We build welding equipment and sell it through dealers to small and middle-sized metalworking shops. They weld brackets, frames and seats in batches and cannot find enough welders. They need a six-axis arc welding robot for the floor of a compact cell, complete with wire feeder, spool case and torch. Fixtures stand all round it, so no sector may stay out of reach.

The robot works two shifts among spatter, grinding dust and fume, at 0 to 45 °C. Dealers' fitters install and service it with ordinary tools. It must hold its pose when power fails and know that pose when power returns. Controller and welding supply stand in their own cabinets, and the cells have an overhead service boom. It is a mid-priced product: cost matters, but so does uptime. We plan 1,500 a year.

We have milling, turning, grinding, sheet-metal work, welding and gear hobbing, but no gear-flank grinding. Suppliers offer castings of all usual kinds, forgings, extrusions, mouldings, heat treatment and coating.

| Need | Target or limit |
|---|---|
| Payload | 3 kg, centred up to 200 mm ahead of the tool face and 100 mm off its axis |
| Reach, base axis to wrist centre | 1,437 mm |
| Turn about the base | full 360° |
| Speed | first three axes 190°/s, next two 380°/s, last 550°/s |
| Repeatability | ±0.1 mm |
| Mass with welding equipment, without wire | at most 140 kg |
| Welding current | 240 A at 35% duty |
| Supply | 200 V three-phase |
| Pedestal | four M16 on a 270 mm square; foot within 360 mm square |
| Tool face | ISO 9409-1-31.5-4-M5 |
| Wire | 300 mm spool, 15 kg |
| Shielding gas | 4 bar, 6 mm hose |
| Life of the moving cables | 12,000 h |
| Safety | ISO 10218-1, with hard stops for full speed |

The designer's answer:

## What the stretched arm asks

The worst steady load is the arm held out level. I divide the reach into 150 mm from J1 to J2, 610 mm of upper arm, and a forearm 668 mm long and offset by 110 mm: 150 + 610 + √(110² + 668²) = 1,437 mm.

With estimated masses of 12 kg (upper arm), 26 kg (elbow with feeder) and 9 kg (forearm and wrist), J2 must hold 9.81 × (12 × 0.3 + 26 × 0.61 + 9 × 1.1 + 3 × 1.58) ≈ 335 N m. J3 holds 9.81 × (9 × 0.5 + 3 × 0.97) ≈ 73 N m. The elbow and feeder have their weight above J3; tilted so that it hangs out too, I estimate 15 N m more at both axes. The payload lies at most 307 mm from J5, which makes 9 N m, and 100 mm from J6, which makes 3 N m.

## Where motors, gears and cables go

| Choice | Taken | Alternative, and why it loses |
|---|---|---|
| J3 drive | motor at the elbow | Motor at the shoulder with a parallel rod: it takes load off J2, whose own margin isn't shown yet, but the rod limits how far the forearm folds back |
| J4 spur pair | ahead of the reducer | After it: 0.08 mm of tooth play on a 52.4 mm radius gives 0.5 mm at the wire tip, 335 mm away. Ahead of 30 to 1 it gives 0.02 mm |
| J1 stop | post and swinging lever | Fixed post and lug: 16 + 20 mm of width at about 110 mm radius costs 19° of the full turn |
| Welding lead | from the boom to the feeder | Along the arm: a 50 mm² lead needs about 58 mm bend radius, and the loop across J3, even laid wider, keeps only 30 mm |
| Wire feeder | on the elbow | On the floor: it would save J2 31 N m, but the torch cable would have to follow every axis |

The upper arm stands on one side of the shoulder, with the J2 and J3 motors on the other. J1 and J4 are hollow for the harness, so their motors stand beside the axes.

## Torque and speed, axis by axis

A strain wave reducer passes about 80% and a spur stage 98%. J2, for example, gets 4.8 × 100 × 0.8 = 384 N m. J4 and J6 are held to their reducers' ratings.

| Axis | Steady need, N m | Rated / peak, N m | Ratio | Speed, °/s | Motor, rpm |
|---|---|---|---|---|---|
| J1 | none when upright | 380 / 840 | 124 | 225 | 4,640 of 5,000 |
| J2 | 350 | 380 / 840 | 100 | 215 | 3,580 of 4,000 |
| J3 | 88 | 115 / 345 | 120 | 225 | 4,500 of 5,000 |
| J4 | 9 | 54 / 100 | 69 | 425 | 4,880 of 5,000 |
| J5 | 9 | 20 / 50 | 83 | 425 | 5,890 of 6,000 |
| J6 | 3 | 5.4 / 18 | 50 | 625 | 5,210 of 6,000 |

The J1, J2 and J3 reducers are rated at 407, 459 and 178 N m. Crossed-roller bearings carry all six joints. J2's peak puts 840 / (26 × 0.065) ≈ 500 N of shear on each M5 of its inner ring, to be held by friction.

## Structure that carries 840 N m

The upper arm is a closed box with 7 mm walls, 51 mm thick and 94 mm wide at its waist. With a second moment of about 1.8 × 10⁶ mm⁴, J2's full peak gives 840,000 × 47 / (1.8 × 10⁶) ≈ 22 MPa. Even sand-cast A356-T6, weaker than our die-cast arm, bears about 60 MPa in fatigue, by handbook. Stiffness matters more than strength here, and is still to be calculated.

The base stands still, so it can be iron. J2's peak and 50 kg hanging 150 mm out make about 914 N m. With the arm over a corner, one anchor takes it across the 382 mm diagonal: 2.4 kN. Inertia of the swinging arm and a blow on a stop add to this. An M16 of class 8.8 bears about 90 kN, but the blow and the anchor's hold in the floor have still to be worked out.

## Fast gears without flank grinding

The J1 and J4 pairs run at 16 and 12 m/s. Hardening would distort their teeth, and we cannot grind them afterwards. I therefore use 42CrMo4 that arrives hardened and tempered, and hob it last on ground seats. Estimated flank stress is 530 MPa of 750 allowed; nitriding against wear follows.

J5's motor lies in the forearm. Gears of 26, 39, 88 and 27 teeth lead to the reducer and carry only motor torque. They are case-hardened, and their play is divided by 80, to about 0.07 mm at the wire tip.

## Pieces and processes at 1,500 a year

| Pieces | Material | Process and what it asks |
|---|---|---|
| Base | cast iron | sand cast round a core, milled |
| Turret, upper arm, elbow casing, front plate, forearm, wrist housing, gear and wrist covers, J4 adapter, torch clamp | aluminium A356, T6 | gravity die cast: 2° draft, 2.5 mm stock on most machined faces, sand cores for closed rooms |
| J1 and J4 gears | 42CrMo4 | turned, ground seats, hobbed last |
| J4 shaft, J5 gears | 16MnCr5 | turned, case-hardened, seats ground |
| Cable pipe, retainer, hub ring, trunnion, draw nuts | C45 | turned; nuts sawn from hexagon bar |
| J3 adapter, seal carrier, torch mount and arm | aluminium 6061-T6 | turned or cut from plate, then milled where needed |
| Carrier plates, brackets, stops | S235 | laser cut; brackets bent |
| Flat covers | aluminium 5052 | laser cut |
| Flange insulator, bolt sleeves | phenolic laminate | turned |
| Gaskets, slot plug | NBR or hard jointing | die cut |

Motors with brakes and absolute encoders, reducers, bearings, seals, feeder, torch and spool case are bought.

## Stopping a runaway axis

Mild-steel posts stand 3° beyond the controller's limits at J1 and J2. Their necks are meant to bend and absorb the blow; a bent post is replaced. Whether necks, screws and threads hold at full speed must be calculated before release. The J1 post pushes a lever that swings 24° each way in a yoke, so the axis keeps its full turn. J3 turns more than once round, so it has only a tapped seat for a stop in cells that need less travel. That leaves a runaway J3 unchecked. Before release every robot must get a stop there that holds at full speed, which keeps J3 under one turn. Its shape, its seat and the casing wall that it meets have still to be worked out: the seat has one M10, 96 mm from the axis, where J3's peak alone pushes with 345 / 0.096 ≈ 3,600 N, and the blow of the swinging forearm comes on top.

## Cables through turning joints

The harness and gas hose rise through a 38 mm pipe in J1, with 700 mm of loose length to take the twist. They loop round J2, follow the arm and cross J3 in a free 560 mm loop. The wrist's wires pass through a 24 mm bore in J4. The J6 lead crosses J5 as a flat coil. Four C cells back up the encoders.

A 3 mm laminate disc, sleeved screws and a ceramic dowel insulate the torch holder from the tool face. At 240 A and 35% duty, the short 50 mm² feeder lead carries 240 × √0.35 = 142 A effective.

## Building and servicing it

1. Bolt the J1 reducer to the base, then fit turret, gear cover, cable pipe and J1 motor.
2. Add the upper arm with its J2 reducer, then the J2 motor.
3. Fit the J3 reducer, elbow casing and J3 motor.
4. Build forearm and wrist on the bench and bolt them on as one unit.
5. Push the J4 motor into mesh with 30 to 50 N while tightening its adapter.
6. Fit feeder, harness, covers, spool case and torch. Align the zero notches and set the encoders.

The J1 motor lifts out with its pinion: the opening is 72 mm, the pinion 69 mm. Grease ports are reachable from outside. Before the J2 or J3 motor comes out, the arm must be propped, as its brake goes with the motor. Screws take hexagon keys, and step 5 also needs a spring balance; whether fitters manage all service with ordinary tools is to be tried.

## Check against the brief

| Target | Verdict |
|---|---|
| Payload | to be tested: J2 needs 350 of its 380 N m on estimated masses, and harness and hanging cables may use up the rest. Before release the parts must be weighed and the motor's torque at 45 °C confirmed; if too little is left, J2 needs a stronger motor. The other axes have more margin |
| Reach | met, 1,437 mm |
| Full turn | met, ±180°, with the stop at 183° |
| Speed | met by the motors: slowest 215, 425 and 625°/s in the three groups; the reducers' input speeds are to be confirmed |
| Repeatability | to be tested |
| Mass | met, 121 kg by estimate |
| Welding current | met by the ratings of inlet (250 A) and torch (350 A); heating of the roll drive to be tested |
| Supply | met, 200 V motors |
| Pedestal | met, foot about 320 mm square |
| Tool face | met, four M5 on a 31.5 mm circle, with 40 mm spigot and 20 mm recess |
| Spool | met for size; with 15 kg of wire its 8 mm plate sees 17.3 × 9.81 × 155 / (75 × 8² / 6) ≈ 33 MPa at rest, of 235 for S235; J1's jolts are still to be added |
| Gas | met for the hose connection; flow to be tested |
| Cable life | missed by estimate, as three bends are too tight; to be tested once they are wider |
| Spatter, dust and temperature | to be tested |
| Holding and knowing its pose | provided by six brakes and backed-up encoders; to be tested |
| ISO 10218-1 and stops | stops missed at J3, which has only a seat for one; J4 to J6 have none, and the buyer must be asked whether they need them; J1, J2 and the standard to be tested |
| Cost | not costed |

The cables are the weak spot. By estimate the J2 conduit flexes as on 88 mm where I would want 94, and the J3 loop on 16 to 25 mm where I would want 30. The J5 coil bends on 9 mm at one end of travel where I would want 11. That is the price of a compact arm, and too tight for 12,000 h. Before release the J2 conduit and J3 loop must be laid wider, to keep 94 and 30 mm, though they will then stand out further from the arm, and J5's travel must end where its coil still bends on 11 mm. The lengths and clip places of conduit and loop, and the angle at which J5 must end, have still to be worked out over the whole travel. The model still has all three tight bends and lacks the J3 stop. All three then need life tests before the 12,000 h can be promised. The controller must also bar poses in which links, feeder, spool case or torch would meet.

design.py (build123d, millimetres) builds the pieces and their assembly, and ends with product, the parts list, where each made piece names the folder of its shop programs. Its other words: bodies: what moves as one, the first standing still; joins: how the copies of a body hold; joints: a tree, each at 0 in the pose drawn; stops: copies that meet at the end of a range; couples: gears, screws, belts and cables; followers: pushed along until they touch; cables: drawn only; order: each copy with the way it comes from, and how far; show: about six seconds of the product at work; stands: false if it is held, hung or bolted down; mounted: what a wall, door or bench holds; pushed: stays until it is moved on; yearly: how many are made in a year; spec: the ratings, loads, sizes and flows of such a product; drives: what moves each axis; tools: tool points with their payload; harnesses: wires and cables with their ends, holds and runs, cut to length. Part 1 of 5:

FILE: design.py
"""Six-axis arc welding robot: 3 kg payload, 1437 mm reach, with wire feeder, spool case and torch."""

import math
from collections import namedtuple
from functools import cache

from build123d import *


# ---- Links. Reach = J2_OUT + ARM + hypot(RISE, FORE).
J2_OUT, J2_UP = 150, 450  # J2 from the J1 axis and from the floor
ARM = 610  # J2 to J3
RISE = 110  # J3 to the forearm's axis
FORE = 668  # along that axis to the wrist centre
FLANGE = 90  # wrist centre to the tool flange

LEAN, DIP, ROLL, BEND, TWIST = 12, 10, 50, 60, 10

# ---- Shop practice
DRAFT = 2
SLOPE = math.tan(math.radians(DRAFT))
STOCK = 2.5  # on cast faces that are machined
LEAD = 0.5  # lead-in of seats
PITCH = {3: 0.5, 4: 0.7, 5: 0.8, 6: 1, 8: 1.25, 10: 1.5, 12: 1.75}
CLEAR = {3: 3.4, 4: 4.5, 5: 5.5, 6: 6.6, 8: 9, 10: 11}
HEAD = {3: (5.5, 2.5), 4: (7, 3), 5: (8.5, 4), 6: (10, 5), 8: (13, 6), 10: (16, 8), 12: (18, 10)}  # ISO 4762: head and key
SINK = {3: 6.5, 4: 8, 5: 9.5, 6: 11, 8: 14}
GASKET = 0.5
SLIP = 0.02  # off a pilot
TIGHT = 0.008  # on a bearing's journal, and off its seat
SHORT = 0.2  # by which a face stands back, so that another one bears
DOWEL, DOWEL_LENGTH, DOWEL_PROUD = 5, 10, 4  # ISO 2338
DOWEL_HOLE, DOWEL_SOCKET = DOWEL_LENGTH - DOWEL_PROUD + 1, DOWEL_PROUD + 0.6  # depth where it is pressed in, and where it slides in
DOWEL_TRAVEL = 1  # the second dowel of a pair stands in a slot that points at the first, and takes up the scatter of their distance
NOTCH = 2  # width of the zero notches: at each axis two of them stand in line in the zero pose, and the encoder is mastered there

Servo = namedtuple("Servo", "frame plate pilot circle screw length cap cap_length shaft shaft_length key")
LARGE = Servo(90, 7, 80, 100, 6, 195, 84, 34, 14, 32, (5, 16, 20))  # J1, 1 kW; key: width, length, middle
LONG = LARGE._replace(length=215)  # J2, 1.2 kW
MIDDLE = Servo(90, 7, 80, 100, 6, 160, 84, 34, 10, 16, (3, 10, 10))  # J3 and J4, 0.5 kW
SMALL = Servo(40, 5, 30, 46, 3, 80, 39, 16, 6, 18, (2, 6, 14.5))  # J5 and J6, 100 W
PILOT_HEIGHT = 3
STUD, STUD_LENGTH = 5, 6  # threaded end of the 0.5 kW shaft
NUT_FLATS, NUT_LENGTH = 8, 18  # its draw nut
FLOAT = 1  # behind the bearing of what the nut draws on: the nut is the only axial stop, and the outer ring slides

Unit = namedtuple("Unit", "outer flange height outer_circle outer_count outer_pilot inner inner_circle inner_count inner_pilot spline ratio")
J1_UNIT = Unit(190, 23, 55, 178, 24, 150, 148, 130, 26, 104, 114, 80)
J2_UNIT = Unit(190, 43, 53, 178, 24, 150, 148, 130, 26, 104, 114, 100)
J3_UNIT = Unit(142, 23, 30, 131, 10, 106, 112, 98, 14, 86, 80, 120)
SPIGOT = 4  # height of their pilots

# ---- Spur gears: module, teeth, from and to along the axis
# All run ahead of a strain wave reducer, which divides their play and errors by its ratio.
# The fast ones, at J1 and J4, are of bar that comes hardened and tempered to 32 HRC. They are finish hobbed last, on their ground seats,
# so that no quench moves the flanks, which bear 530 MPa at the motors' peak, of 750 allowed. Gas nitriding against wear follows
BACKLASH, J5_BACKLASH = 0.04, 0.03  # off each tooth; they leave 0.02 mm of play at the wire's tip about J4, and 0.07 about J5
Gear = namedtuple("Gear", "module teeth start end backlash", defaults=(BACKLASH,))
J1_PINION, J1_WHEEL = Gear(1.5, 44, 0, 13), Gear(1.5, 68, 0, 12)
J4_PINION, J4_WHEEL = Gear(0.8, 57, 81, 90), Gear(0.8, 131, 82, 90)
J5_PINION, J5_FIRST = Gear(0.8, 26, 0, 8, J5_BACKLASH), Gear(0.8, 39, 0, 16, J5_BACKLASH)
J5_SECOND, J5_WHEEL = Gear(0.8, 88, 11, 16, J5_BACKLASH), Gear(0.8, 27, 30, 35, J5_BACKLASH)


def centres(a, b):
    return a.module * (a.teeth + b.teeth) / 2


def tip(gear):
    return gear.module * (gear.teeth + 2)


def polar(radius, angle):
    return radius * math.cos(math.radians(angle)), radius * math.sin(math.radians(angle))


# ---- Base and J1, in the product's frame
FOOT, FOOT_HEIGHT, ANCHORS = 320, 20, 270
BASE_TOP, BASE_BACK, BASE_WALL = 190, 128, 20
DECK = BASE_TOP + J1_UNIT.height  # underside of the turret
DECK_FLOOR = DECK + 25
J1_GEARS = DECK_FLOOR + 7
DECK_TOP = J1_GEARS + 15
COVER_TOP = DECK_TOP + 18
J1_MOTOR_ANGLE = -20
J1_MOTOR = polar(centres(J1_PINION, J1_WHEEL), J1_MOTOR_ANGLE)
J1_INPUT, J1_INPUT_CIRCLE, J1_BORE, J1_INPUT_PILOT = 84, 74, 52, 3  # hollow end of the wave generator
PIPE, PIPE_BORE, PIPE_SEAT, PIPE_RIM, PIPE_RIM_T = 45, 38, 47, 63, 3
PIPE_SCREWS, PIPE_GROOVE = [polar(27.5, a) for a in (40, 160, 280)], COVER_TOP - 6
PINION_WAY = 72  # in the gear cover: the motor lifts out with its pinion
PLATE_T = 6  # connector plate
SOCKET_AT, BATTERY_AT, GAS_AT = (6, 95), (0, 142), (-38, 53)  # x and z on it
EARTH_STUD = (-76, 100, BASE_TOP - 10)  # M8, outside, for the works' earth
BASE_EARTHS = [(x, 50, 150) for x in (-52, 52)]  # M6, inside: the connector's protective wire, and the bond to the turret

# ---- End stops, which lie a little beyond the controller's limits
# J1 and J2 each run against a post of mild steel, whose neck bends and takes up the blow. A post that is bent is changed.
POST_HEIGHT, POST_T, POST_TIP, POST_ROOT, POST_FOOT, POST_LENGTH, POST_PITCH = 63, 20, 16, 24, 22, 88, 66
POST_SEAT, POST_FROM = DECK - 2 - POST_HEIGHT, 99
POST_SCREWS = [(side * POST_PITCH / 2, POST_FROM + POST_T / 2) for side in (-1, 1)]
# The post on the base swings a lever under the turret against one side of a yoke, so that J1 keeps its full turn.
# The post's outer corner meets the lever's flank, and the yoke backs the other flank; the pivot screw only carries the lever's weight.
LEVER_PIVOT, LEVER_LENGTH, LEVER_WIDTH, LEVER_T, LEVER_SWING = (0, -175), 77, 20, 15, 24
PIVOT_D, PIVOT_LENGTH, PIVOT_THREAD, PIVOT_SUNK = 12, 20, 16, 4  # ISO 7379; it leaves the lever 1 mm of end play
YOKE_REACH, YOKE_PLAY, YOKE_HOLES = 66, 0.2, [(side * x, y) for side in (1, -1) for x, y in ((53, 42), (42, 6))]
YOKE_SCREWS = [(x, LEVER_PIVOT[1] + y, DECK) for x, y in YOKE_HOLES]
# The post on the turret's ledge stands under J2, between two lugs of the upper arm.
J2_POST_SEAT, LEDGE_SIDE, SADDLE_SIDE = 282, -87, -64
J2_STOPS, STOP_LUG_R = (-93, 163), 118

# ---- Shoulder and upper arm; x runs along J2 and J3, the arm is on the minus side
ARM_FACE = -92  # inner face of the arm, and the seat of the J3 unit
J2_SEAT = -88  # of the J2 unit in the arm
J2_WALL = J2_SEAT + J2_UNIT.height
J2_MOTOR = J2_WALL + 25
TURRET_PARTING, TURRET_SIDE, TURRET_TOP = -8, 48, 530
GUSSET_SIDE, PEDESTAL_BACK = 104, -100
EYEBOLT = (4, -196, TURRET_TOP - 3)
HUB_R, HUB_RIM = 103, -70
ARM_WALL = 7
CORE_HOLE, CORE_HOLES = 26, (130, 297, 464)
ARM_CAPS = ((-161, 0, 0), (-151, 0, ARM))  # covers over the core openings
CAP_D, CAP_CIRCLE, CAP_OPENING, CAP_T = 84, 70, 52, 2
J1_BUNDLE, CONDUIT, SLEEVE, WELD_LEAD, WRIST_LEAD = 21, 27, 17, 12, 5
ARM_CLIPS = ((-178, 10, 202), (-164, 10, 400))  # screws of the conduit's clips
ARM_EARTH = (-156, -28, 482)

# ---- Elbow, in its own frame: z along the forearm, y up, J3 at y = -RISE
J3_WALL = ARM_FACE + J3_UNIT.height
J3_ADAPTER = J3_WALL + 25
J3_MOTOR = J3_ADAPTER + 15
J3_ADAPTER_D, J3_ADAPTER_CIRCLE, J3_ADAPTER_FLAT, J3_SPIGOT = 136, 123, 56, 80
CASING_BACK, CASING_FRONT, CASING_TOP, CASING_SIDE, ELBOW_FRONT = 60, 120, 104, 122, 155
J4_MOTOR_ANGLE = 8.7
J4_MOTOR = polar(centres(J4_PINION, J4_WHEEL), J4_MOTOR_ANGLE)
J4_MOTOR_FACE, J4_PINION_WAY = CASING_BACK - 11, 50
J4_BEARING, J4_BEARING_AT = (50, 80, 13), 132  # crossed rollers
J4_SEAL, J4_REAR_SEAL = (60, 75, 8), (30, 47, 7)
RETAINER_CIRCLE, FOREARM_CIRCLE, J4_BORE = 97, 40, 24
J4_SET, J4_SET_CIRCLE, J4_CUP, J4_BOSS, J4_RATIO = 110, 100, 80, 52, 30  # strain wave set: circular spline, its screws, flexspline, its boss
J4_SET_FROM, J4_SET_TO, J4_CUP_FLOOR, J4_CUP_END, RETAINER_FACE = 91, 103, 117, 123, 129
J4_INPUT_BEARING, J4_INPUT_AT, J4_INPUT_CIRCLE = (30, 42, 7), 76, 51
WRIST_BOLTS = [polar(86, a) for a in (62, 100, 139, -139, -100, -62, -23)] + [(95, 40)]

# ---- Forearm, in its own frame: z along J4, x along J5 toward the thin cheek
TUBE, TUBE_START, FOREARM_WALL = 80, ELBOW_FRONT + 1.5, 6
CHEEK, FOREARM_COVER_T = 65, 3  # face under the cable cover
GEAR_FLOOR, GEAR_RIM, GEAR_COVER = -53, -71, -80
J5_SECOND_AT = FORE - centres(J5_SECOND, J5_WHEEL)
J5_FIRST_AT = J5_SECOND_AT - centres(J5_FIRST, J5_SECOND)
J5_MOTOR_AT = J5_FIRST_AT - centres(J5_PINION, J5_FIRST)
J5_MOTOR_FACE = -43
J5_SEAL, J5_BEARING, IDLER_BEARING, BEARING_6804 = (28, 35, 4), (30, 37, 4), (8, 16, 5), (20, 32, 7)
CHANNEL = 53  # floor of the cable way in the thin cheek
J5_UNIT, J5_CIRCLE, J5_PILOT, J5_HUB, J5_HUB_CIRCLE, J5_RATIO = 70, 63, 52, 36, 26, 80  # strain wave unit
J5_LEDGE, J5_CUP_FLOOR, J5_UNIT_END = 8, 13, 29  # along it, from the wrist's side
TRUNNION_SEAT, TRUNNION_SCREWS = 43.5, [polar(10.5, a) for a in (85, 180, 275)]  # on a pad inside the thin cheek
LEAD_WAY, LEAD_WAY_OUT, ENTRY_SLOT = 14, 5, 8  # bore of the J6 lead, beside J5, and the slot that leads to it from the cheek's edge

# ---- Wrist, in its own frame: z along J6
WRIST_GEAR_SIDE, WRIST_SIDE, WRIST_COVER_T, WRIST_FRONT = -35, 36, 6, 64
WRIST_BEARING_AT, WRIST_CLIP = WRIST_SIDE + WRIST_COVER_T - J5_SEAL[2] - J5_BEARING[2], (17, -36, 2)
J6_UNIT, J6_CIRCLE, J6_PILOT, J6_MOTOR_FACE, J6_RATIO = 70, 63, 56, 56, 50
TOOL_CIRCLE, TOOL_PILOT, TOOL_RECESS = 31.5, 40, 20  # ISO 9409-1-31.5-4-M5
TOOL_PIN, TOOL_PIN_LENGTH = (TOOL_CIRCLE / 2, 0), 16  # its dowel

# ---- Torch, in the tool's frame: z from the flange, y toward the torch
INSULATOR_T, MOUNT_D, MOUNT_TOP = 3, 50, 14
TORCH_OUT, TORCH_D, TORCH_BACK = 126, 36, 5
CLAMP_FROM, CLAMP_TO = 24, 54
TORCH_ARM_T = 10
NECK_D, NECK_STRAIGHT, NECK_RADIUS, NECK_ANGLE, NOZZLE_FROM, NOZZLE_TO = 16, 108, 80, 37, 16, 94

# ---- Wire feeder, in the elbow's frame, and spool case, in the product's
FEEDER_PLATE_T = 5
FEEDER_X, FEEDER_Y, FEEDER_Z = (22, 120), (CASING_TOP + FEEDER_PLATE_T, 310), (-170, 70)  # its top
WIRE_LINE = (-22, 200)  # x and y of the wire's way through it
SPOOL_AT, SPOOL_R, SPOOL_W, SPOOL_PLATE_T = (30, 234, 503), 182, 168, 8


# =====================================================================================================================
# Features
# =====================================================================================================================
WAYS = {sign + axis: tuple(int(sign + "1") * (axis == a) for a in "XYZ") for sign in "+-" for axis in "XYZ"}
WAYS["/X"] = (-0.8, 0, 0.6)  # of a slanted grease way
PLANES = {"X": Plane.YZ, "Y": Plane.ZX, "Z": Plane.XY}
UP = (Align.CENTER, Align.CENTER, Align.MIN)

# Machined features. way: the side that the tool comes from; at, spots: on the finished face.
Flat = namedtuple("Flat", "way at size rise keep", defaults=(STOCK + 1, 0))  # size: a diameter, or width, height and corner radius; keep: a boss in it
Seat = namedtuple("Seat", "way at d depth cored", defaults=(0,))  # a bore with a lead-in; cored: the hole that is there before
Holes = namedtuple("Holes", "way spots d depth sink", defaults=(None,))  # sink: diameter and depth of a counterbore
Reamed = namedtuple("Reamed", "way spots d depth sink", defaults=(None,))  # blind, H7
Taps = namedtuple("Taps", "way spots d depth drilled sink", defaults=(None, None))
Slot = namedtuple("Slot", "way at angle length d depth", defaults=(NOTCH, 1.5))  # about its middle: a zero notch or a keyseat
DowelSlot = namedtuple("DowelSlot", Slot._fields)  # its width is H7


def drill_depth(taps):
    return taps.drilled or taps.depth + 3 * PITCH[taps.d]


def facing(way, at):
    """The place at a point whose z looks along way."""
    return Plane(origin=at, x_dir=PLANES[way[1]].x_dir, z_dir=WAYS[way]).location


def ring(axis, at, circle, count, start=0):
    """Evenly spaced points on a circle about an axis."""
    plane = PLANES[axis]
    return [tuple(Vector(at) + plane.x_dir * u + plane.y_dir * v) for u, v in (polar(circle / 2, start + 360 * k / count) for k in range(count))]


def level(axis, at, points):
    """Points of a plan, given on the next two axes, at one place along an axis."""
    return [tuple(PLANES[axis].offset(at).from_local_coords(p)) for p in points]


def dowel_sockets(way, first, second):
    """A hole that places a piece on one dowel, and a slot that clocks it on the other."""
    line = Plane(facing(way, second)).to_local_coords(Vector(first))
    return Reamed(way, [first], DOWEL, DOWEL_SOCKET), DowelSlot(way, second, math.degrees(math.atan2(line.Y, line.X)), DOWEL_TRAVEL, DOWEL, DOWEL_SOCKET)


def corners(u, v, about=(0, 0)):
    return [(about[0] + a * u, about[1] + b * v) for a, b in ((1, 1), (-1, 1), (-1, -1), (1, -1))]


def oblong(u0, u1, v0, v1, radius):
    return [(u0, v0, radius), (u1, v0, radius), (u1, v1, radius), (u0, v1, radius)]


def both_sides(half):
    """An outline that is symmetric about its second axis, from its plus half."""
    return half + [(-u, v, r) for u, v, r in reversed(half)]


def outline(points, way="+Z", at=0):
    """A face through corners (u, v, radius), at a place along an axis, that looks along way."""
    bends = []
    for k, (u, v, radius) in enumerate(points):
        corner = Vector(u, v)
        a, b = ((Vector(*points[j % len(points)][:2]) - corner).normalized() for j in (k - 1, k + 1))
        half = math.radians(a.get_angle(b)) / 2
        if radius:
            bends.append([corner + a * (radius / math.tan(half)), corner + (a + b).normalized() * (radius / math.sin(half) - radius), corner + b * (radius / math.tan(half))])
        else:
            bends.append([corner])
    edges = []
    for before, bend in zip(bends[-1:] + bends, bends):
        edges += [Edge.make_line(before[-1], bend[0])] + ([Edge.make_three_point_arc(*bend)] if bend[1:] else [])
    face = PLANES[way[1]].offset(at) * Face(Wire(edges))
    return face if face.normal_at().dot(Vector(WAYS[way])) > 0 else -face


def drafted(points, axis, start, end, edge=0, draft=DRAFT):
    """A prism along an axis that narrows from start to end, where its edge is rounded."""
    way = ("+" if end > start else "-") + axis
    with BuildPart() as prism:
        extrude(outline(points, way, start), abs(end - start), taper=draft)
        if edge:
            fillet(prism.faces().sort_by(Axis((0, 0, 0), WAYS[way]))[-1].edges(), edge)
    return prism.part


def spun(points, way="+Z", at=(0, 0, 0)):
    """A body of revolution through corners (r, z) or (r, z, radius)."""
    with BuildPart() as body:
        revolve(Plane.XZ * outline([(*p, 0)[:3] for p in points]), Axis.Z)
    return facing(way, at) * body.part


def boss(way, at, d, height):
    """A round, drafted boss that is d across at its top, which lies at a point."""
    return spun([(0, -height), (d / 2 + height * SLOPE, -height), (d / 2, 0), (0, 0)], way, at)


def side_boss(way, at, d, height):
    """A boss that lies in the parting plane: its top is a flat cone, for draft."""
    return spun([(0, -height), (d / 2, -height), (d / 2, 0), (0, d / 2 * SLOPE)], way, at)


def limb(rows):
    """A body along z through rows (z, x from, x to, half height, corner radius); its sides have draft from y = 0."""
    sections = []
    for z, x0, x1, half, radius in rows:
        lean = half * SLOPE
        sections.append(outline([(x1, 0, 0), (x1 - lean, half, radius), (x0 + lean, half, radius),
                                 (x0, 0, 0), (x0 + lean, -half, radius), (x1 - lean, -half, radius)], "+Z", z))
    with BuildPart() as body:
        loft(sections, ruled=True)
    return body.part


def cutter(feature):
    """What a feature takes away, about its own axis."""
    if isinstance(feature, Flat):
        if isinstance(feature.size, tuple):
            w, h, radius = feature.size
            return drafted(oblong(-w / 2, w / 2, -h / 2, h / 2, radius), "Z", 0, feature.rise, draft=0)
        return spun(oblong(feature.keep / 2, feature.size / 2, 0, feature.rise, 0))
    r, depth = feature.d / 2, feature.depth
    if isinstance(feature, (Slot, DowelSlot)):
        with BuildPart() as slot:
            with BuildSketch():
                SlotCenterToCenter(feature.length, feature.d, rotation=feature.angle)
            extrude(amount=-depth)
        return slot.part
    if isinstance(feature, Seat):
        return spun([(0, 0), (r + LEAD, 0), (r, -LEAD), (r, -depth), (0, -depth)])
    mouth = [(0, 0), (r, 0)]
    if feature.sink:
        wide, deep = feature.sink
        mouth = [(0, 0), (wide / 2, 0), (wide / 2, -deep), (r, -deep)]
    floor = [(r, -depth), (0, -depth)]
    if isinstance(feature, Taps) and drill_depth(feature) > depth:
        core = r - PITCH[feature.d] / 2
        floor = [(r, -depth), (core, -depth), (core, -drill_depth(feature)), (0, -drill_depth(feature))]
    return spun(mouth + floor)


def machine(features):
    """Cuts features into the part that is being built."""
    for feature in features:
        tool = cutter(feature)
        spots = [feature.at] if isinstance(feature, (Flat, Seat, Slot, DowelSlot)) else feature.spots
        with Locations(*[facing(feature.way, spot) for spot in spots]):
            add(tool, mode=Mode.SUBTRACT)


# A turned piece: where it starts along z, then (diameter, up to z) outside and inside; edges are broken.
Round = namedtuple("Round", "start outside inside edge", defaults=((), 0.4))


def contour(piece, inside=False):
    """The points (r, z) of a turned piece's outside or inside."""
    steps, sign, edge = piece.inside if inside else piece.outside, -1 if inside else 1, piece.edge
    points, z0 = [], piece.start
    for k, (d, z1) in enumerate(steps):
        proud = [not 0 <= j < len(steps) or d > 6 and sign * (d - steps[j][0]) / 2 > edge + 0.15 for j in (k - 1, k + 1)]
        points += [(d / 2 - sign * edge, z0), (d / 2, z0 + edge)] if proud[0] else [(d / 2, z0)]
        points += [(d / 2, z1 - edge), (d / 2 - sign * edge, z1)] if proud[1] else [(d / 2, z1)]
        z0 = z1
    return points


def turned(piece):
    inside = contour(piece, True) or [(0, piece.start), (0, piece.outside[-1][1])]
    return spun(contour(piece) + inside[::-1])


def tooth_gaps(gear):
    """The ring that a hob takes from a blank: involute teeth of 20 degrees, one of them on +x."""
    pitch, pressure = gear.module * gear.teeth / 2, math.radians(20)
    base, root, top = pitch * math.cos(pressure), pitch - 1.25 * gear.module, pitch + 1.1 * gear.module

    def half_angle(r):
        roll = math.acos(min(base / r, 1))
        return math.degrees((math.pi * gear.module / 2 - gear.backlash) / (2 * pitch) + math.tan(pressure) - pressure - math.tan(roll) + roll)

    low = max(base, root)
    radii, step, edges = (low, (low + 2 * pitch) / 3 + gear.module / 4, top), 360 / gear.teeth, []
    for k in range(gear.teeth):
        rise, fall = ([polar(r, k * step + side * half_angle(r)) for r in radii] for side in (-1, 1))
        feet = [polar(root, k * step + a) for a in (-half_angle(low), half_angle(low), step - half_angle(low))]
        edges += [Edge.make_three_point_arc(*rise), Edge.make_line(rise[-1], fall[-1]), Edge.make_three_point_arc(*fall[::-1]), Edge.make_line(*feet[1:])]
        if root < base:
            edges += [Edge.make_line(feet[0], rise[0]), Edge.make_line(fall[0], feet[1])]
    with BuildPart() as gaps:
        extrude(Pos(0, 0, gear.start) * Face(Wire.make_circle(top + 2), [Wire(edges)]), gear.end - gear.start, dir=(0, 0, 1))
    return gaps.part


# A flat blank: thickness, corners (x, y, radius), holes (x, y, diameter), windows.
Blank = namedtuple("Blank", "t points holes windows", defaults=((),))


def blank_face(blank):
    windows = [outline(window) for window in blank.windows]
    with BuildSketch() as sketch:
        if isinstance(blank.points, list):
            add(outline(blank.points))
        else:
            Circle(blank.points / 2)
        for x, y, d in blank.holes:
            with Locations((x, y)):
                Circle(d / 2, mode=Mode.SUBTRACT)
        for window in windows:
            add(window, mode=Mode.SUBTRACT)
    return sketch.sketch.face()


def sized(points, d):
    return [(p[0], p[1], d) for p in points]


# =====================================================================================================================
# Castings: the outer body, the room that the cores leave, and the machining
# =====================================================================================================================
# ---- Base
BASE_BODY = [(112, 125, 24), (-112, 125, 24), (-112, -112, 104), (112, -112, 104)]
PLATE_SCREWS = corners(79, 67, (0, 102))
CLAMPING_HOLES = [Holes("+Z", ring("Z", (0, 0, BASE_TOP + 3), 137, 8, 22.5), 7, 25), Holes("+Z", level("Z", FOOT_HEIGHT + 2, corners(134, 103)), 9, 25)]
BASE_CUTS = [
    Flat("-Z", (0, 0, 0), (FOOT + 30, FOOT + 30, 40), 4),
    Flat("-Z", (FOOT / 2 + 9, 0, FOOT_HEIGHT + 4), (22, FOOT + 30, 10), 28),  # locating edge
    Holes("-Z", level("Z", 0, corners(ANCHORS / 2, ANCHORS / 2)), 18, FOOT_HEIGHT + 3),  # M16 anchors
    *[Flat("+Z", spot, 34) for spot in level("Z", FOOT_HEIGHT, corners(ANCHORS / 2, ANCHORS / 2))],
    Flat("+Z", (0, 0, BASE_TOP), 210, 4),
    Seat("+Z", (0, 0, BASE_TOP), J1_UNIT.outer_pilot, SPIGOT + 1, 120),
    Taps("+Z", ring("Z", (0, 0, BASE_TOP), J1_UNIT.outer_circle, J1_UNIT.outer_count), 5, 14),
    Flat("+Z", (0, POST_FROM + 15, POST_SEAT), (104, 32, 8), 5),
    Taps("+Z", level("Z", POST_SEAT, POST_SCREWS), 10, 21, 21),
    Flat("+Z", EARTH_STUD, 26, 5),
    Taps("+Z", [EARTH_STUD], 8, 17),
    *[Flat("-Z", spot, 28) for spot in BASE_EARTHS],
    Taps("-Z", BASE_EARTHS, 6, 13),
    Flat("+Y", (0, BASE_BACK, 113), (180, 280, 32), 10),
    Taps("+Y", [(x, BASE_BACK, z) for x, z in PLATE_SCREWS], 6, 12),
]


@cache
def base_body():
    half = FOOT / 2
    foot = both_sides([(half, -half, 22), (half, -105, 15), (116, -70, 15), (116, 70, 15), (half, 105, 15), (half, half, 22)])
    with BuildPart() as body:
        add(drafted(foot, "Z", -3, FOOT_HEIGHT + 2, 3))
        add(drafted(BASE_BODY, "Z", 0, BASE_TOP - 6, 3, 3))
        add(drafted(oblong(-98, 98, 70, BASE_BACK + 9, 10), "Z", 1, BASE_TOP - 8))  # pad of the connector plate
        add(boss("+Z", (0, 0, BASE_TOP + 3), 194, 14))
    return body.part


@cache
def base_room():
    inner = [(x - math.copysign(BASE_WALL, x), y - math.copysign(BASE_WALL, y), max(r - BASE_WALL, 40)) for x, y, r in BASE_BODY]
    with BuildPart() as room:
        add(drafted(inner, "Z", -4, BASE_TOP - 22, 8, 3))
        add(boss("+Z", (0, 0, BASE_TOP + 4), 120, 40))
        add(drafted(oblong(34, 160, -68, 68, 10), "Y", 90, BASE_BACK + 10, draft=0))
        for x, y, z in BASE_EARTHS:
            add(boss("-Z", (x, y, z - STOCK), 20, 22), mode=Mode.SUBTRACT)
    return room.part


def make_base():
    with BuildPart() as base:
        add(base_body())
        add(base_room(), mode=Mode.SUBTRACT)
        machine(CLAMPING_HOLES + BASE_CUTS)
    return base.part


# ---- Turret
DECK_PLAN = [(-90, -87, 70), (TURRET_PARTING, -92, 20), (128, -87, 12), (128, 16, 20), (62, 86, 45), (TURRET_PARTING, 91, 20), (-90, 86, 70)]
COVER_SCREWS = [polar(82, a) for a in (48, 90, 132, 175, 218)] + [(100, 24), (119, -78)]
J1_DOWELS = level("Z", DECK_TOP, [polar(82, 111), (118, -5)])
J2_AXIS = (-J2_OUT, J2_UP)
J1_OUTLET, J2_NOTCH = (-90, 0, DECK_FLOOR + 6), 135
J2_INLET = Taps("-Y", [(J2_WALL + 13, -232, J2_UP - 23)], 6, 9, 54)
TURRET_CUTS = [
    Flat("-Z", (19, -55, DECK), (270, 340, 40), 7),
    Slot("-Z", (0, 87, DECK), 90, 10),
    Taps("-Z", YOKE_SCREWS, 10, 18, 27),
    Taps("-Z", [(*LEVER_PIVOT, DECK)], 10, 27, 27, sink=(PIVOT_D, PIVOT_SUNK)),
    Seat("-Z", (0, 0, DECK), J1_UNIT.inner_pilot, SPIGOT + 1, 90),
    Holes("-Z", ring("Z", (0, 0, DECK), J1_UNIT.inner_circle, J1_UNIT.inner_count), CLEAR[5], 28),
    Taps("+Z", level("Z", DECK_TOP, COVER_SCREWS), 6, 12),
    Reamed("+Z", J1_DOWELS, DOWEL, DOWEL_HOLE),
    Flat("-X", (J2_WALL, *J2_AXIS), 170),
    Flat("-X", (LEDGE_SIDE + POST_T + 0.5, -J2_OUT, J2_POST_SEAT + 11), (150, 22, 10), POST_T + 1.5),  # the post's seat
    Seat("-X", (J2_WALL, *J2_AXIS), J2_UNIT.inner_pilot, SPIGOT + 1),
    Seat("-X", (J2_WALL + SPIGOT + 1, *J2_AXIS), 40, 7.5),  # motor oil seal
    Holes("-X", [(J2_WALL + 12, *J2_AXIS)], 30, 16),
    Holes("-X", ring("X", (J2_WALL, *J2_AXIS), J2_UNIT.inner_circle, J2_UNIT.inner_count), CLEAR[5], 28),
    Holes("-X", [(J2_WALL + SPIGOT + 1, -178, J2_INLET.spots[0][2])], 6, 11),  # meets the grease inlet
    Taps("-X", [J1_OUTLET], 6, 9, 20, (12, 1)),
    Slot("-X", ring("X", (J2_WALL + 4, *J2_AXIS), 2 * HUB_R, 1, J2_NOTCH)[0], -J2_NOTCH, 12),
    Flat("+X", (J2_MOTOR, *J2_AXIS), 141, 6),
    Seat("+X", (J2_MOTOR, *J2_AXIS), LARGE.pilot, PILOT_HEIGHT + 1, 30),
    Taps("+X", ring("X", (J2_MOTOR, *J2_AXIS), LARGE.circle, 4, 45), 6, 12),
    Flat("+X", (EYEBOLT[0] - 15, EYEBOLT[1], EYEBOLT[2] + 12), (48, 24, 10), 60),
]
EYEBOLT_TAP = Taps("+Z", [EYEBOLT], 10, 26, 26)
J2_POST_TAPS = Taps("+Z", [(LEDGE_SIDE + POST_T / 2, side * POST_PITCH / 2 - J2_OUT, J2_POST_SEAT) for side in (-1, 1)], 10, 21)
DECK_FACE = Flat("+Z", (19, 45, DECK_TOP), (380, 278, 63), 9)
DECK_BOLT_FACE = Flat("+Z", (0, 0, DECK_FLOOR), 141, 6)


@cache
def turret_body():
    """The J2 wall stands on a pedestal as wide as the deck and as deep: gussets on the motor's side, a saddle and the stop's ledge on the arm's."""
    sole, toe, lean = DECK - 6, DECK_TOP + 7, 150 * SLOPE
    wall = [(-30, sole, 0), (-196, sole, 12), (-232, 385, 40), (-232, TURRET_TOP, 18), (-69, TURRET_TOP, 45), (-69, 415, 30), (PEDESTAL_BACK, 328, 60), (PEDESTAL_BACK, toe, 5), (-30, toe, 0)]
    saddle = [wall[0], (-195, sole, 14), (-195, J2_POST_SEAT, 10), (-218, 332, 6), (-202, 360, 4), (-178, 346, 40), (-122, 346, 40), (PEDESTAL_BACK, 359, 4), *wall[-2:]]
    beyond_ledge = [(J2_POST_SEAT + 2, LEDGE_SIDE - 1, 0), (J2_POST_SEAT + 3, SADDLE_SIDE, 2), (370, SADDLE_SIDE, 0), (370, LEDGE_SIDE - 1, 0)]
    beyond_gussets = [(toe, GUSSET_SIDE, 0), (410, TURRET_SIDE, 60), (TURRET_TOP + 5, TURRET_SIDE, 0), (TURRET_TOP + 5, GUSSET_SIDE, 0)]
    slab = [(sole, TURRET_PARTING, 0), (sole + lean, TURRET_PARTING + 150, 0), (toe - lean, TURRET_PARTING + 150, 0),
            (toe, TURRET_PARTING, 0), (toe - lean, TURRET_PARTING - 150, 0), (sole + lean, TURRET_PARTING - 150, 0)]
    with BuildPart() as body:
        extrude(outline(DECK_PLAN, "+Z", DECK - 10), 70)
        extrude(outline(slab, "+Y", -100), 200, mode=Mode.INTERSECT)
        add(drafted(wall, "X", TURRET_PARTING, GUSSET_SIDE))
        extrude(outline(beyond_gussets, "+Y", -240), 180, mode=Mode.SUBTRACT)
        add(drafted(wall, "X", TURRET_PARTING, J2_WALL + 4))
        add(drafted(saddle, "X", TURRET_PARTING, LEDGE_SIDE))
        extrude(outline(beyond_ledge, "+Y", -240), 180, mode=Mode.SUBTRACT)
        add(boss("-X", (J2_WALL - STOCK, *J2_AXIS), 152, 10))
        add([*turret_pockets("+X"), *turret_pockets("-X")], mode=Mode.SUBTRACT)
    return body.part


def turret_pockets(side):
    """The hollow round the J2 motor or under the saddle, and holes that core out the pedestal's root along its neutral axis."""
    tray = [(-116, DECK + 19, 16), (-187, DECK + 19, 16), (-227, 420, 60), (-227, 526, 74), (-74, 526, 74), (-74, 424, 24), (-116, 345, 60)]
    pocket = [(-119, J2_POST_SEAT + 6, 12), (-189, J2_POST_SEAT + 6, 12), (-198, 329, 12), (-119, 329, 12)]
    root, corner = oblong(-106, -82, DECK + 12, DECK + 34, 10.5), oblong(-72, -46, DECK + 8, DECK + 26, 8)
    middle = oblong(-160, -143, DECK + 10, DECK + 27, 8)  # passes between the threads of the yoke's screws
    if side == "+X":
        return drafted(tray, "X", GUSSET_SIDE + 1, J2_MOTOR + STOCK, 3), drafted(root, "X", 129, -5, 3, 1.5)
    under_ledge = [drafted(hole, "X", LEDGE_SIDE - 1, -18, 3, 1.5) for hole in (root, middle)]
    return drafted(pocket, "X", SADDLE_SIDE - 1, J2_WALL + 4, 5), drafted(corner, "X", LEDGE_SIDE - 1, -70, 3), *under_ledge


@cache
def turret_room():
    with BuildPart() as room:
        add(spun([(0, DECK - 6), (45, DECK - 6), (45, DECK_FLOOR + 2), (72, DECK_FLOOR + 2, 3), (72, DECK_TOP + 8), (0, DECK_TOP + 8)]))
        add(spun([(0, DECK_FLOOR + 3), (38, DECK_FLOOR + 3, 3), (38, DECK_TOP + 8), (0, DECK_TOP + 8)], at=(*J1_MOTOR, 0)))
        add(spun([(0, DECK_FLOOR - 3), (12, DECK_FLOOR - 3, 3), (12, DECK_TOP), (0, DECK_TOP)], at=(*polar(85, J1_MOTOR_ANGLE), 0)))
        add(spun([(0, DECK_FLOOR + 4), (17, DECK_FLOOR + 4, 3), (17, DECK_TOP + 8), (0, DECK_TOP + 8)], at=(*polar(75, 18), 0)))
    return room.part


def make_turret():
    with BuildPart() as turret:
        add(turret_body())
        add(turret_room(), mode=Mode.SUBTRACT)
        machine([DECK_FACE, DECK_BOLT_FACE, *TURRET_CUTS, EYEBOLT_TAP, J2_INLET, J2_POST_TAPS])
    return turret.part


# ---- J1 gear cover, which carries the motor, the cable pipe and two brackets
SPOOL_SCREWS = [(14, 46), (14, 68), (46, 40), (32, 72)]
CABLE_ARM_SCREWS = [(-48, -30), (-68, -30)]
TURRET_EARTHS = [(-42, 44), (-62, 20), (-54, -4)]  # of the bonds to base, upper arm and elbow
J1_INLET = (16, -56, COVER_TOP)  # grease goes in beside the mesh, and out on the far side of the deck
J1_COVER_CUTS = [
    Flat("-Z", (19, 0, DECK_TOP), (250, 210, 40)),
    *dowel_sockets("-Z", *J1_DOWELS[::-1]),
    Flat("+Z", (19, 0, COVER_TOP), (250, 210, 40)),
    Seat("+Z", (0, 0, COVER_TOP), PIPE_SEAT, 19),
    Seat("+Z", (*J1_MOTOR, COVER_TOP), LARGE.pilot, PILOT_HEIGHT + 2),
    Seat("+Z", (*J1_MOTOR, COVER_TOP - PILOT_HEIGHT - 2), PINION_WAY, 14),
    Holes("+Z", level("Z", COVER_TOP, COVER_SCREWS), CLEAR[6], 19, (SINK[6], 7)),
    Taps("+Z", ring("Z", (*J1_MOTOR, COVER_TOP), LARGE.circle, 4, 45) + level("Z", COVER_TOP, SPOOL_SCREWS + CABLE_ARM_SCREWS + TURRET_EARTHS), 6, 11),
    Taps("+Z", [J1_INLET], 6, 8, 19),
    Taps("+Z", level("Z", COVER_TOP, PIPE_SCREWS), 3, 8),
]


@cache
def j1_cover_body():
    return drafted(DECK_PLAN, "Z", DECK_TOP - STOCK, COVER_TOP + STOCK, 4)


def make_j1_gear_cover():
    with BuildPart() as cover:
        add(j1_cover_body())
        machine(J1_COVER_CUTS)
    return cover.part


# ---- Upper arm
ARM_ROWS = [(10, -156, -90, 76, 12), (60, -157, -90, 71, 10), (120, -160, -90, 60, 8), (182, -166, -91, 51, 8), (235, -153, -91, 48, 8),
            (290, -142, -91, 47, 8), (420, -145, -91, 47, 8), (500, -147, -91, 52, 8), (560, -148, -93, 60, 8), (600, -148, -93, 66, 8)]
ARM_ROOM = [(30, -146, -110, 56, 8), (60, -150, -110, 60, 8), (118, -153, -110, 53, 6), (132, -154, -98, 51, 5),
            *[(z, x0 + ARM_WALL, x1 - ARM_WALL, half - ARM_WALL, 5) for z, x0, x1, half, _ in ARM_ROWS[3:8]],
            (532, -140, -112, 48, 6), (590, -139, -112, 48, 8)]
LABEL_PAD = Flat("+X", (ARM_FACE - 1.2, 0, 353), (56, 70, 6))
ARM_DRAINS = Holes("-X", [(x, 0, z) for x, z in zip((-162, -144, -148), CORE_HOLES)], 7, 14)  # they also hold the casting on the machine
HUB_ACCESS = Taps("+X", [(-98, 0, 0)], 12, 10, 10)  # to the centre screw of the J2 motor
J3_PAD = (-84, 0, ARM - 77)  # carries the zero notch
J3_STOP_SEAT = (-93, 0, ARM - 96)  # takes a stop where a cell asks for less J3 travel
ARM_OUTLETS = [Taps("-Z", [(-97, 11.6, -HUB_R)], 6, 9, 42), Taps("+Z", [(-97, 0, ARM + 73)], 6, 9, 31)]  # for the grease of J2 and J3
ARM_CUTS = [
    Flat("+X", (HUB_RIM, 0, 0), 2 * STOP_LUG_R + 24, 8),
    Flat("+X", (J2_SEAT, 0, 0), J2_UNIT.outer + 2, HUB_RIM - J2_SEAT),
    Seat("+X", (J2_SEAT, 0, 0), J2_UNIT.outer_pilot, SPIGOT + 1, 130),
    Taps("+X", ring("X", (J2_SEAT, 0, 0), J2_UNIT.outer_circle, J2_UNIT.outer_count), 5, 14),
    Slot("+X", ring("X", (HUB_RIM, 0, 0), 2 * HUB_R - 6, 1, J2_NOTCH)[0], J2_NOTCH, 10),
    Flat("+X", J3_STOP_SEAT, 28, 5),
    Taps("+X", [J3_STOP_SEAT], 10, 19, 19),
    Flat("+X", (ARM_FACE, 0, ARM), 147, 10),
    Slot("+X", J3_PAD, 90, 12),
    Seat("+X", (ARM_FACE, 0, ARM), J3_UNIT.outer_pilot, SPIGOT + 1),
    Taps("+X", ring("X", (ARM_FACE, 0, ARM), J3_UNIT.outer_circle, J3_UNIT.outer_count), 5, 14),
    *[Holes("+X", [spot], 8, 3) for spot in ((-97, 11.6, -61), (-97, 0, ARM + 42))],  # where the grease outlets start
    LABEL_PAD,
    *[Flat("-X", at, CAP_D + 12, 6) for at in ARM_CAPS],
    *[Taps("-X", ring("X", at, CAP_CIRCLE, 4, 45), 4, 13, 13) for at in ARM_CAPS],
    *[Flat("-X", at, 44, 5) for at in (*ARM_CLIPS, ARM_EARTH)],
    *[Taps("-X", [at], 6, 12) for at in ARM_CLIPS],
    Taps("-X", [ARM_EARTH], 6, 11),
]


def stop_lugs():
    """On the rim of the hub; at each end of J2's travel one of them lies flat on a side of the post."""
    back, forward = J2_STOPS
    lean, root = -back - 90, HUB_R - 18
    face = (root * math.sin(math.radians(lean)) + POST_TIP / 2) / math.cos(math.radians(lean))
    with BuildPart() as lugs:
        for side in (12, -45):
            add(drafted(oblong(HUB_R - 8, STOP_LUG_R - 2.5, ARM_FACE - 4, HUB_RIM + 3, 2), "Y", 0, side))
        split(bisect_by=Plane(Rot(270 - forward, 0, 0) * Pos(0, 0, -POST_TIP / 2)), keep=Keep.BOTTOM)
        add(drafted(oblong(face, face + 32, -110, HUB_RIM + 3, 3), "Y", root, STOP_LUG_R, draft=lean))
    return lugs.part


@cache
def arm_body():
    with BuildPart() as body:
        add(limb(ARM_ROWS))
        add(spun([(0, HUB_RIM + 6), (HUB_R, HUB_RIM + 2), (HUB_R, -112, 14), (74, -153, 14), (0, -158)], "+X"))
        add(spun([(0, ARM_FACE + 5), (73, ARM_FACE + 2), (73, -130, 12), (62, -145, 8), (0, -149)], "+X", (0, 0, ARM)))
        for x, y, z in ARM_CAPS:
            add(side_boss("-X", (x - 2, y, z), CAP_D + 4, 12))
        for x, y, z in (*ARM_CLIPS, ARM_EARTH):
            for side in (max(y + 12, 8), min(y - 12, -8)):
                add(drafted(oblong(z - 11, z + 11, x - 3, -140, 3), "Y", 0, side))
        add(stop_lugs())
        x, y, z = J3_PAD
        for side in (36, -36):
            add(drafted(oblong(z - 5, z + 8, -100, x, 2), "Y", 0, side))
    return body.part


@cache
def arm_room():
    with BuildPart() as room:
        add(limb(ARM_ROOM))
        add(spun([(0, -108), (96, -108, 6), (68, -148, 8), (0, -148)], "+X"))
        add(spun([(0, -104), (58, -104, 5), (58, -141, 8), (0, -141)], "+X", (0, 0, ARM)))
        with Locations(*[facing("+X", (-116, 0, z)) for z in CORE_HOLES]):
            Cylinder(CORE_HOLE / 2, 28, align=UP)
        with Locations(*[facing("-X", (-135, 0, z)) for x, y, z in ARM_CAPS]):
            Cylinder(CAP_OPENING / 2, 32, align=UP)
    return room.part


def arm_hub_room():
    """The cored pocket that takes the J2 unit."""
    return spun([(0, -98), (66, -98, 4), (68, J2_SEAT + STOCK), (93, J2_SEAT + STOCK, 3), (93, HUB_RIM + 7), (0, HUB_RIM + 7)], "+X")


def make_upper_arm():
    with BuildPart() as arm:
        add(arm_body())
        add(arm_room(), mode=Mode.SUBTRACT)
        add(arm_hub_room(), mode=Mode.SUBTRACT)
        machine([ARM_DRAINS, HUB_ACCESS, *ARM_CUTS, *ARM_OUTLETS])
    return arm.part


# ---- Elbow casing: the J4 gearbox, with the lug that the J3 unit carries
J3_AXIS, LUG_R = (-RISE, 0), 68
LUG_PLAN = [(-RISE - LUG_R, 40, 50), (-RISE - LUG_R, -LUG_R, 67), (-RISE + 60, -LUG_R, 67), (10, 64, 0), (-52, 64, 0), (-52, CASING_FRONT + STOCK, 0), (-100, CASING_FRONT + STOCK, 0)]
ROUND_SIDE = [(-34, CASING_TOP + 4, 10), (-87, 50, 60), (-87, -48, 70), (-42, -99, 70), (46, -99, 90)]
CASING_PLAN = [*ROUND_SIDE, (88, -50, 10), (CASING_SIDE + 2, -50, 6), (CASING_SIDE + 2, CASING_TOP + 4, 6)]
CASING_POCKETS = [[(49, 72, 5), (102, 72, 5), (102, 28, 5), (115, 28, 5), (115, 86, 5), (49, 86, 5)], oblong(86, 114, -31, -16, 5), oblong(68, 87, 42, 55, 5)]
FEEDER_SCREWS = [(x, CASING_TOP, z) for x in (62, 104) for z in (78, 104)]
J4_ADAPTER_SCREWS = corners(18, 52, J4_MOTOR)
CASING_PLUG, EQUIPMENT_HOLES = (113, 18), [(59, 94), (114, 94), (114, -22)]
BACK_SCREWS = ELBOW_CLIP, AXIS_BRACKET, ELBOW_EARTH = [(-10, 54), (0, -46), (-36, 32)]
J4_DOWELS = level("Z", CASING_FRONT, [(10, 92), (10, -88)])
GREASE_WAY = Holes("/X", [(CASING_PLUG[0] - 18, CASING_PLUG[1], CASING_FRONT - 4.5)], 5, 21.5, (7, 11))  # from a spot face in the gear room to the plug
CASING_CUTS = [
    Flat("+Z", (18, 0, CASING_FRONT), (250, 250, 40)),
    Holes("+Z", level("Z", CASING_FRONT, WRIST_BOLTS), CLEAR[5], 40),
    Taps("+Z", level("Z", CASING_FRONT - 40, WRIST_BOLTS), 5, 16.5, 18),
    Taps("+Z", [(*CASING_PLUG, CASING_FRONT)], 8, 10, 24),
    Reamed("+Z", J4_DOWELS, DOWEL, DOWEL_HOLE),
    Taps("+Z", level("Z", CASING_FRONT, EQUIPMENT_HOLES), 4, 6),
    Flat("-Z", (*J4_MOTOR, CASING_BACK), (104, 130, 10), 5),
    Flat("-Z", (0, 0, CASING_BACK), 60, 5),
    Seat("-Z", (0, 0, CASING_BACK), J4_REAR_SEAL[1], J4_REAR_SEAL[2]),
    Holes("-Z", [(0, 0, CASING_BACK)], 36, 14),
    Holes("-Z", [(*J4_MOTOR, CASING_BACK)], J4_PINION_WAY, 14),
    Taps("-Z", level("Z", CASING_BACK, J4_ADAPTER_SCREWS), 6, 14),
    *[Flat("-Z", spot, 28, 5) for spot in level("Z", CASING_BACK, BACK_SCREWS)],
    Taps("-Z", level("Z", CASING_BACK, BACK_SCREWS), 6, 12),
    Flat("-X", (J3_WALL, *J3_AXIS), 150, 30),
    Seat("-X", (J3_WALL, *J3_AXIS), J3_UNIT.inner_pilot, SPIGOT + 1),
    Seat("-X", (J3_WALL + SPIGOT + 1, *J3_AXIS), J3_SPIGOT, 19),
    Slot("-X", (J3_WALL, -RISE - LUG_R + 2, 0), 0, 8),
    Flat("+X", (J3_ADAPTER, -RISE - 10, -20), (160, 154, 32), 7),
    Seat("+X", (J3_ADAPTER, *J3_AXIS), J3_SPIGOT + SHORT, 2),  # leads the O-ring in
    Holes("+X", ring("X", (J3_ADAPTER, *J3_AXIS), J3_UNIT.inner_circle, J3_UNIT.inner_count), CLEAR[5], 26, (SINK[5], 6)),
    Taps("-X", ring("X", (J3_WALL, *J3_AXIS), J3_ADAPTER_CIRCLE, 5, 270), 5, 26, 26),
    Flat("+Y", (45, CASING_TOP, 90), (110, 200, 32), 6),
    Taps("+Y", FEEDER_SCREWS, 6, 13),
]


def lug_wedge():
    """The lug's two sides, with their draft."""
    return drafted([(-70, J3_WALL - 1.5, 0), (126, J3_WALL - 5, 0), (126, J3_ADAPTER + 5, 0), (-70, J3_ADAPTER + 1.5, 0)], "Y", -200, 50, draft=0)

@cache
def casing_body():
    with BuildPart() as body:
        extrude(outline(LUG_PLAN, "+X", -80), 60)
        add(lug_wedge(), mode=Mode.INTERSECT)
        add(drafted(CASING_PLAN, "Z", CASING_FRONT + STOCK, CASING_BACK + 1.5, 4))
        add(drafted(oblong(J4_MOTOR[0] - 46, J4_MOTOR[0] + 46, J4_MOTOR[1] - 59, J4_MOTOR[1] + 59, 8), "Z", CASING_BACK + 8, CASING_BACK - 2))
        add(boss("-Z", (0, 0, CASING_BACK - 2), 55, 6))
        for spot in level("Z", CASING_BACK - 2, BACK_SCREWS):
            add(boss("-Z", spot, 22, 6))
        for spot in level("Z", CASING_BACK, WRIST_BOLTS):  # pads keep the holes of these bolts blind
            add(boss("-Z", spot, 14, 6))
    return body.part


@cache
def casing_room():
    with BuildPart() as room:
        add(spun([(0, CASING_BACK + 12), (75, CASING_BACK + 12, 5), (77, CASING_FRONT + 4), (0, CASING_FRONT + 4)]))
        add(spun([(0, CASING_BACK + 11), (26, CASING_BACK + 11, 3), (28, CASING_FRONT + 4), (0, CASING_FRONT + 4)], at=(*J4_MOTOR, 0)))
        for spot in level("Z", CASING_BACK + 21, [*BACK_SCREWS, J4_ADAPTER_SCREWS[2]]):  # bosses keep these threads out of the grease
            add(boss("+Z", spot, 16, 11), mode=Mode.SUBTRACT)
    return room.part


def casing_pockets():
    return [drafted(plan, "Z", CASING_BACK - 3, CASING_FRONT - 12, 2) for plan in CASING_POCKETS]


def make_elbow_casing():
    with BuildPart() as casing:
        add(casing_body())
        add([casing_room(), *casing_pockets()], mode=Mode.SUBTRACT)
        machine([*CASING_CUTS, GREASE_WAY])
    return casing.part


# ---- Front plate of the elbow, which holds the J4 bearing
FRONT_PLUG = (96, 4)
FRONT_PLATE_CUTS = [
    Flat("-Z", (10, 4, CASING_FRONT), (230, 240, 40)),
    Flat("-Z", (0, 0, RETAINER_FACE + SHORT), 120, RETAINER_FACE - CASING_FRONT),
    Seat("-Z", (0, 0, RETAINER_FACE + SHORT), J4_BEARING[1], J4_BEARING_AT + J4_BEARING[2] - RETAINER_FACE - SHORT, 66),  # the retainer bears on the ring
    *dowel_sockets("-Z", *J4_DOWELS),
    Flat("+Z", (10, 4, ELBOW_FRONT), (230, 240, 40)),
    Seat("+Z", (0, 0, ELBOW_FRONT), J4_SEAL[1], J4_SEAL[2], 66),
    Holes("+Z", level("Z", ELBOW_FRONT, WRIST_BOLTS), CLEAR[5], 36),
    Holes("+Z", ring("Z", (0, 0, ELBOW_FRONT), RETAINER_CIRCLE, 6, 30), CLEAR[5], 29, (SINK[5], 3)),
    Taps("+Z", [(*FRONT_PLUG, ELBOW_FRONT)], 6, 10, 36),
    Slot("+Z", (-TUBE / 2 - 7, 0, ELBOW_FRONT), 0, 8),
]


@cache
def front_plate_body():
    plan = [(-34, CASING_TOP + 2, 10), *ROUND_SIDE[1:], (106, -30, 60), (106, 44, 12), (52, 82, 8), (38, CASING_TOP + 2, 6)]
    with BuildPart() as body:
        add(drafted(plan, "Z", CASING_FRONT - STOCK, ELBOW_FRONT + STOCK, 4))
        add(spun([(0, -STOCK), (36.5, -STOCK), (35.5, 7, 4), (0, 7)], at=(74, 36, CASING_FRONT)))
    return body.part


def front_plate_room():
    back = CASING_FRONT - 4
    return spun([(0, back), (77, back), (76, 144, 4), (58, 144, 4), (56, RETAINER_FACE - STOCK, 2), (36, RETAINER_FACE - STOCK, 2), (34.5, ELBOW_FRONT + 4), (0, ELBOW_FRONT + 4)])


def make_front_plate():
    with BuildPart() as plate:
        add(front_plate_body())
        add(front_plate_room(), mode=Mode.SUBTRACT)
        machine(FRONT_PLATE_CUTS)
    return plate.part


# ---- Forearm: a tube that widens into a fork, with the J5 gears in the thick cheek and the cables in the thin one
FOREARM_ROWS = [(316, -34, 34, 34, 30), (350, -42, 45, 41.5, 26), (425, -54, 68, 42, 10), (515, -69, 68, 42, 8), (545, -66, 62, 42, 8), (572, -62, 58, 27, 8), (587, -58, 55, 9, 6)]
THICK_CHEEK = [(440, -50, -36, 34, 4), (518, -75, -36, 40, 4), (560, -75, -36, 44, 4), (645, -75, -36, 49, 4), (690, -75, -36, 49, 4), (717, -75, -36, 23, 4), (717.7, -75, -36, 1.2, 0.5)]
THIN_CHEEK = [(495, 46, 64, 33, 4), (521, 44, 68.5, 38, 4), (565, 44, 68.5, 38, 4), (684, 44, 68.5, 35, 4), (690, 44, 68.5, 31, 4), (691, 44, 68.5, 1.2, 0.5)]
FOREARM_ROOM = [(325, -29, 29, 29, 25), (356, -36, 39, 35.5, 22), (427, -48, 62, 36, 7), (490, -56, 62, 36, 5), (508, -44, 59, 36, 5), (543, -44, 57, 35.5, 5), (569, -44, 52, 22.5, 5)]
GEAR_ROOM = both_sides([(23, 523, 6), (28, 566, 0), (39, 608, 20), (41.5, 650, 0), (41.5, FORE + 41.5, 41)])
CABLE_WAY = oblong(-23, 23, J5_MOTOR_AT - 24, J5_MOTOR_AT + 23, 10)
COVER_HOLES = corners(27, 74, (0, 606))
GEAR_COVER_HOLES = [(side * y, z) for side in (1, -1) for y, z in ((31, 530), (38, 582), (44.5, 645), (32.5, 701))]
J5_DOWELS = level("X", GEAR_RIM, [(-35, 556), (35, 556)])
CABLE_PLATE_SCREW = (CHANNEL, 0, 578)
J5_SEAT = (WRIST_GEAR_SIDE - J5_LEDGE, 0, FORE)
J5_WITNESS = Holes("+Z", [(47.5, 0, THIN_CHEEK[-1][0])], NOTCH, 1.5)  # the forearm's zero mark
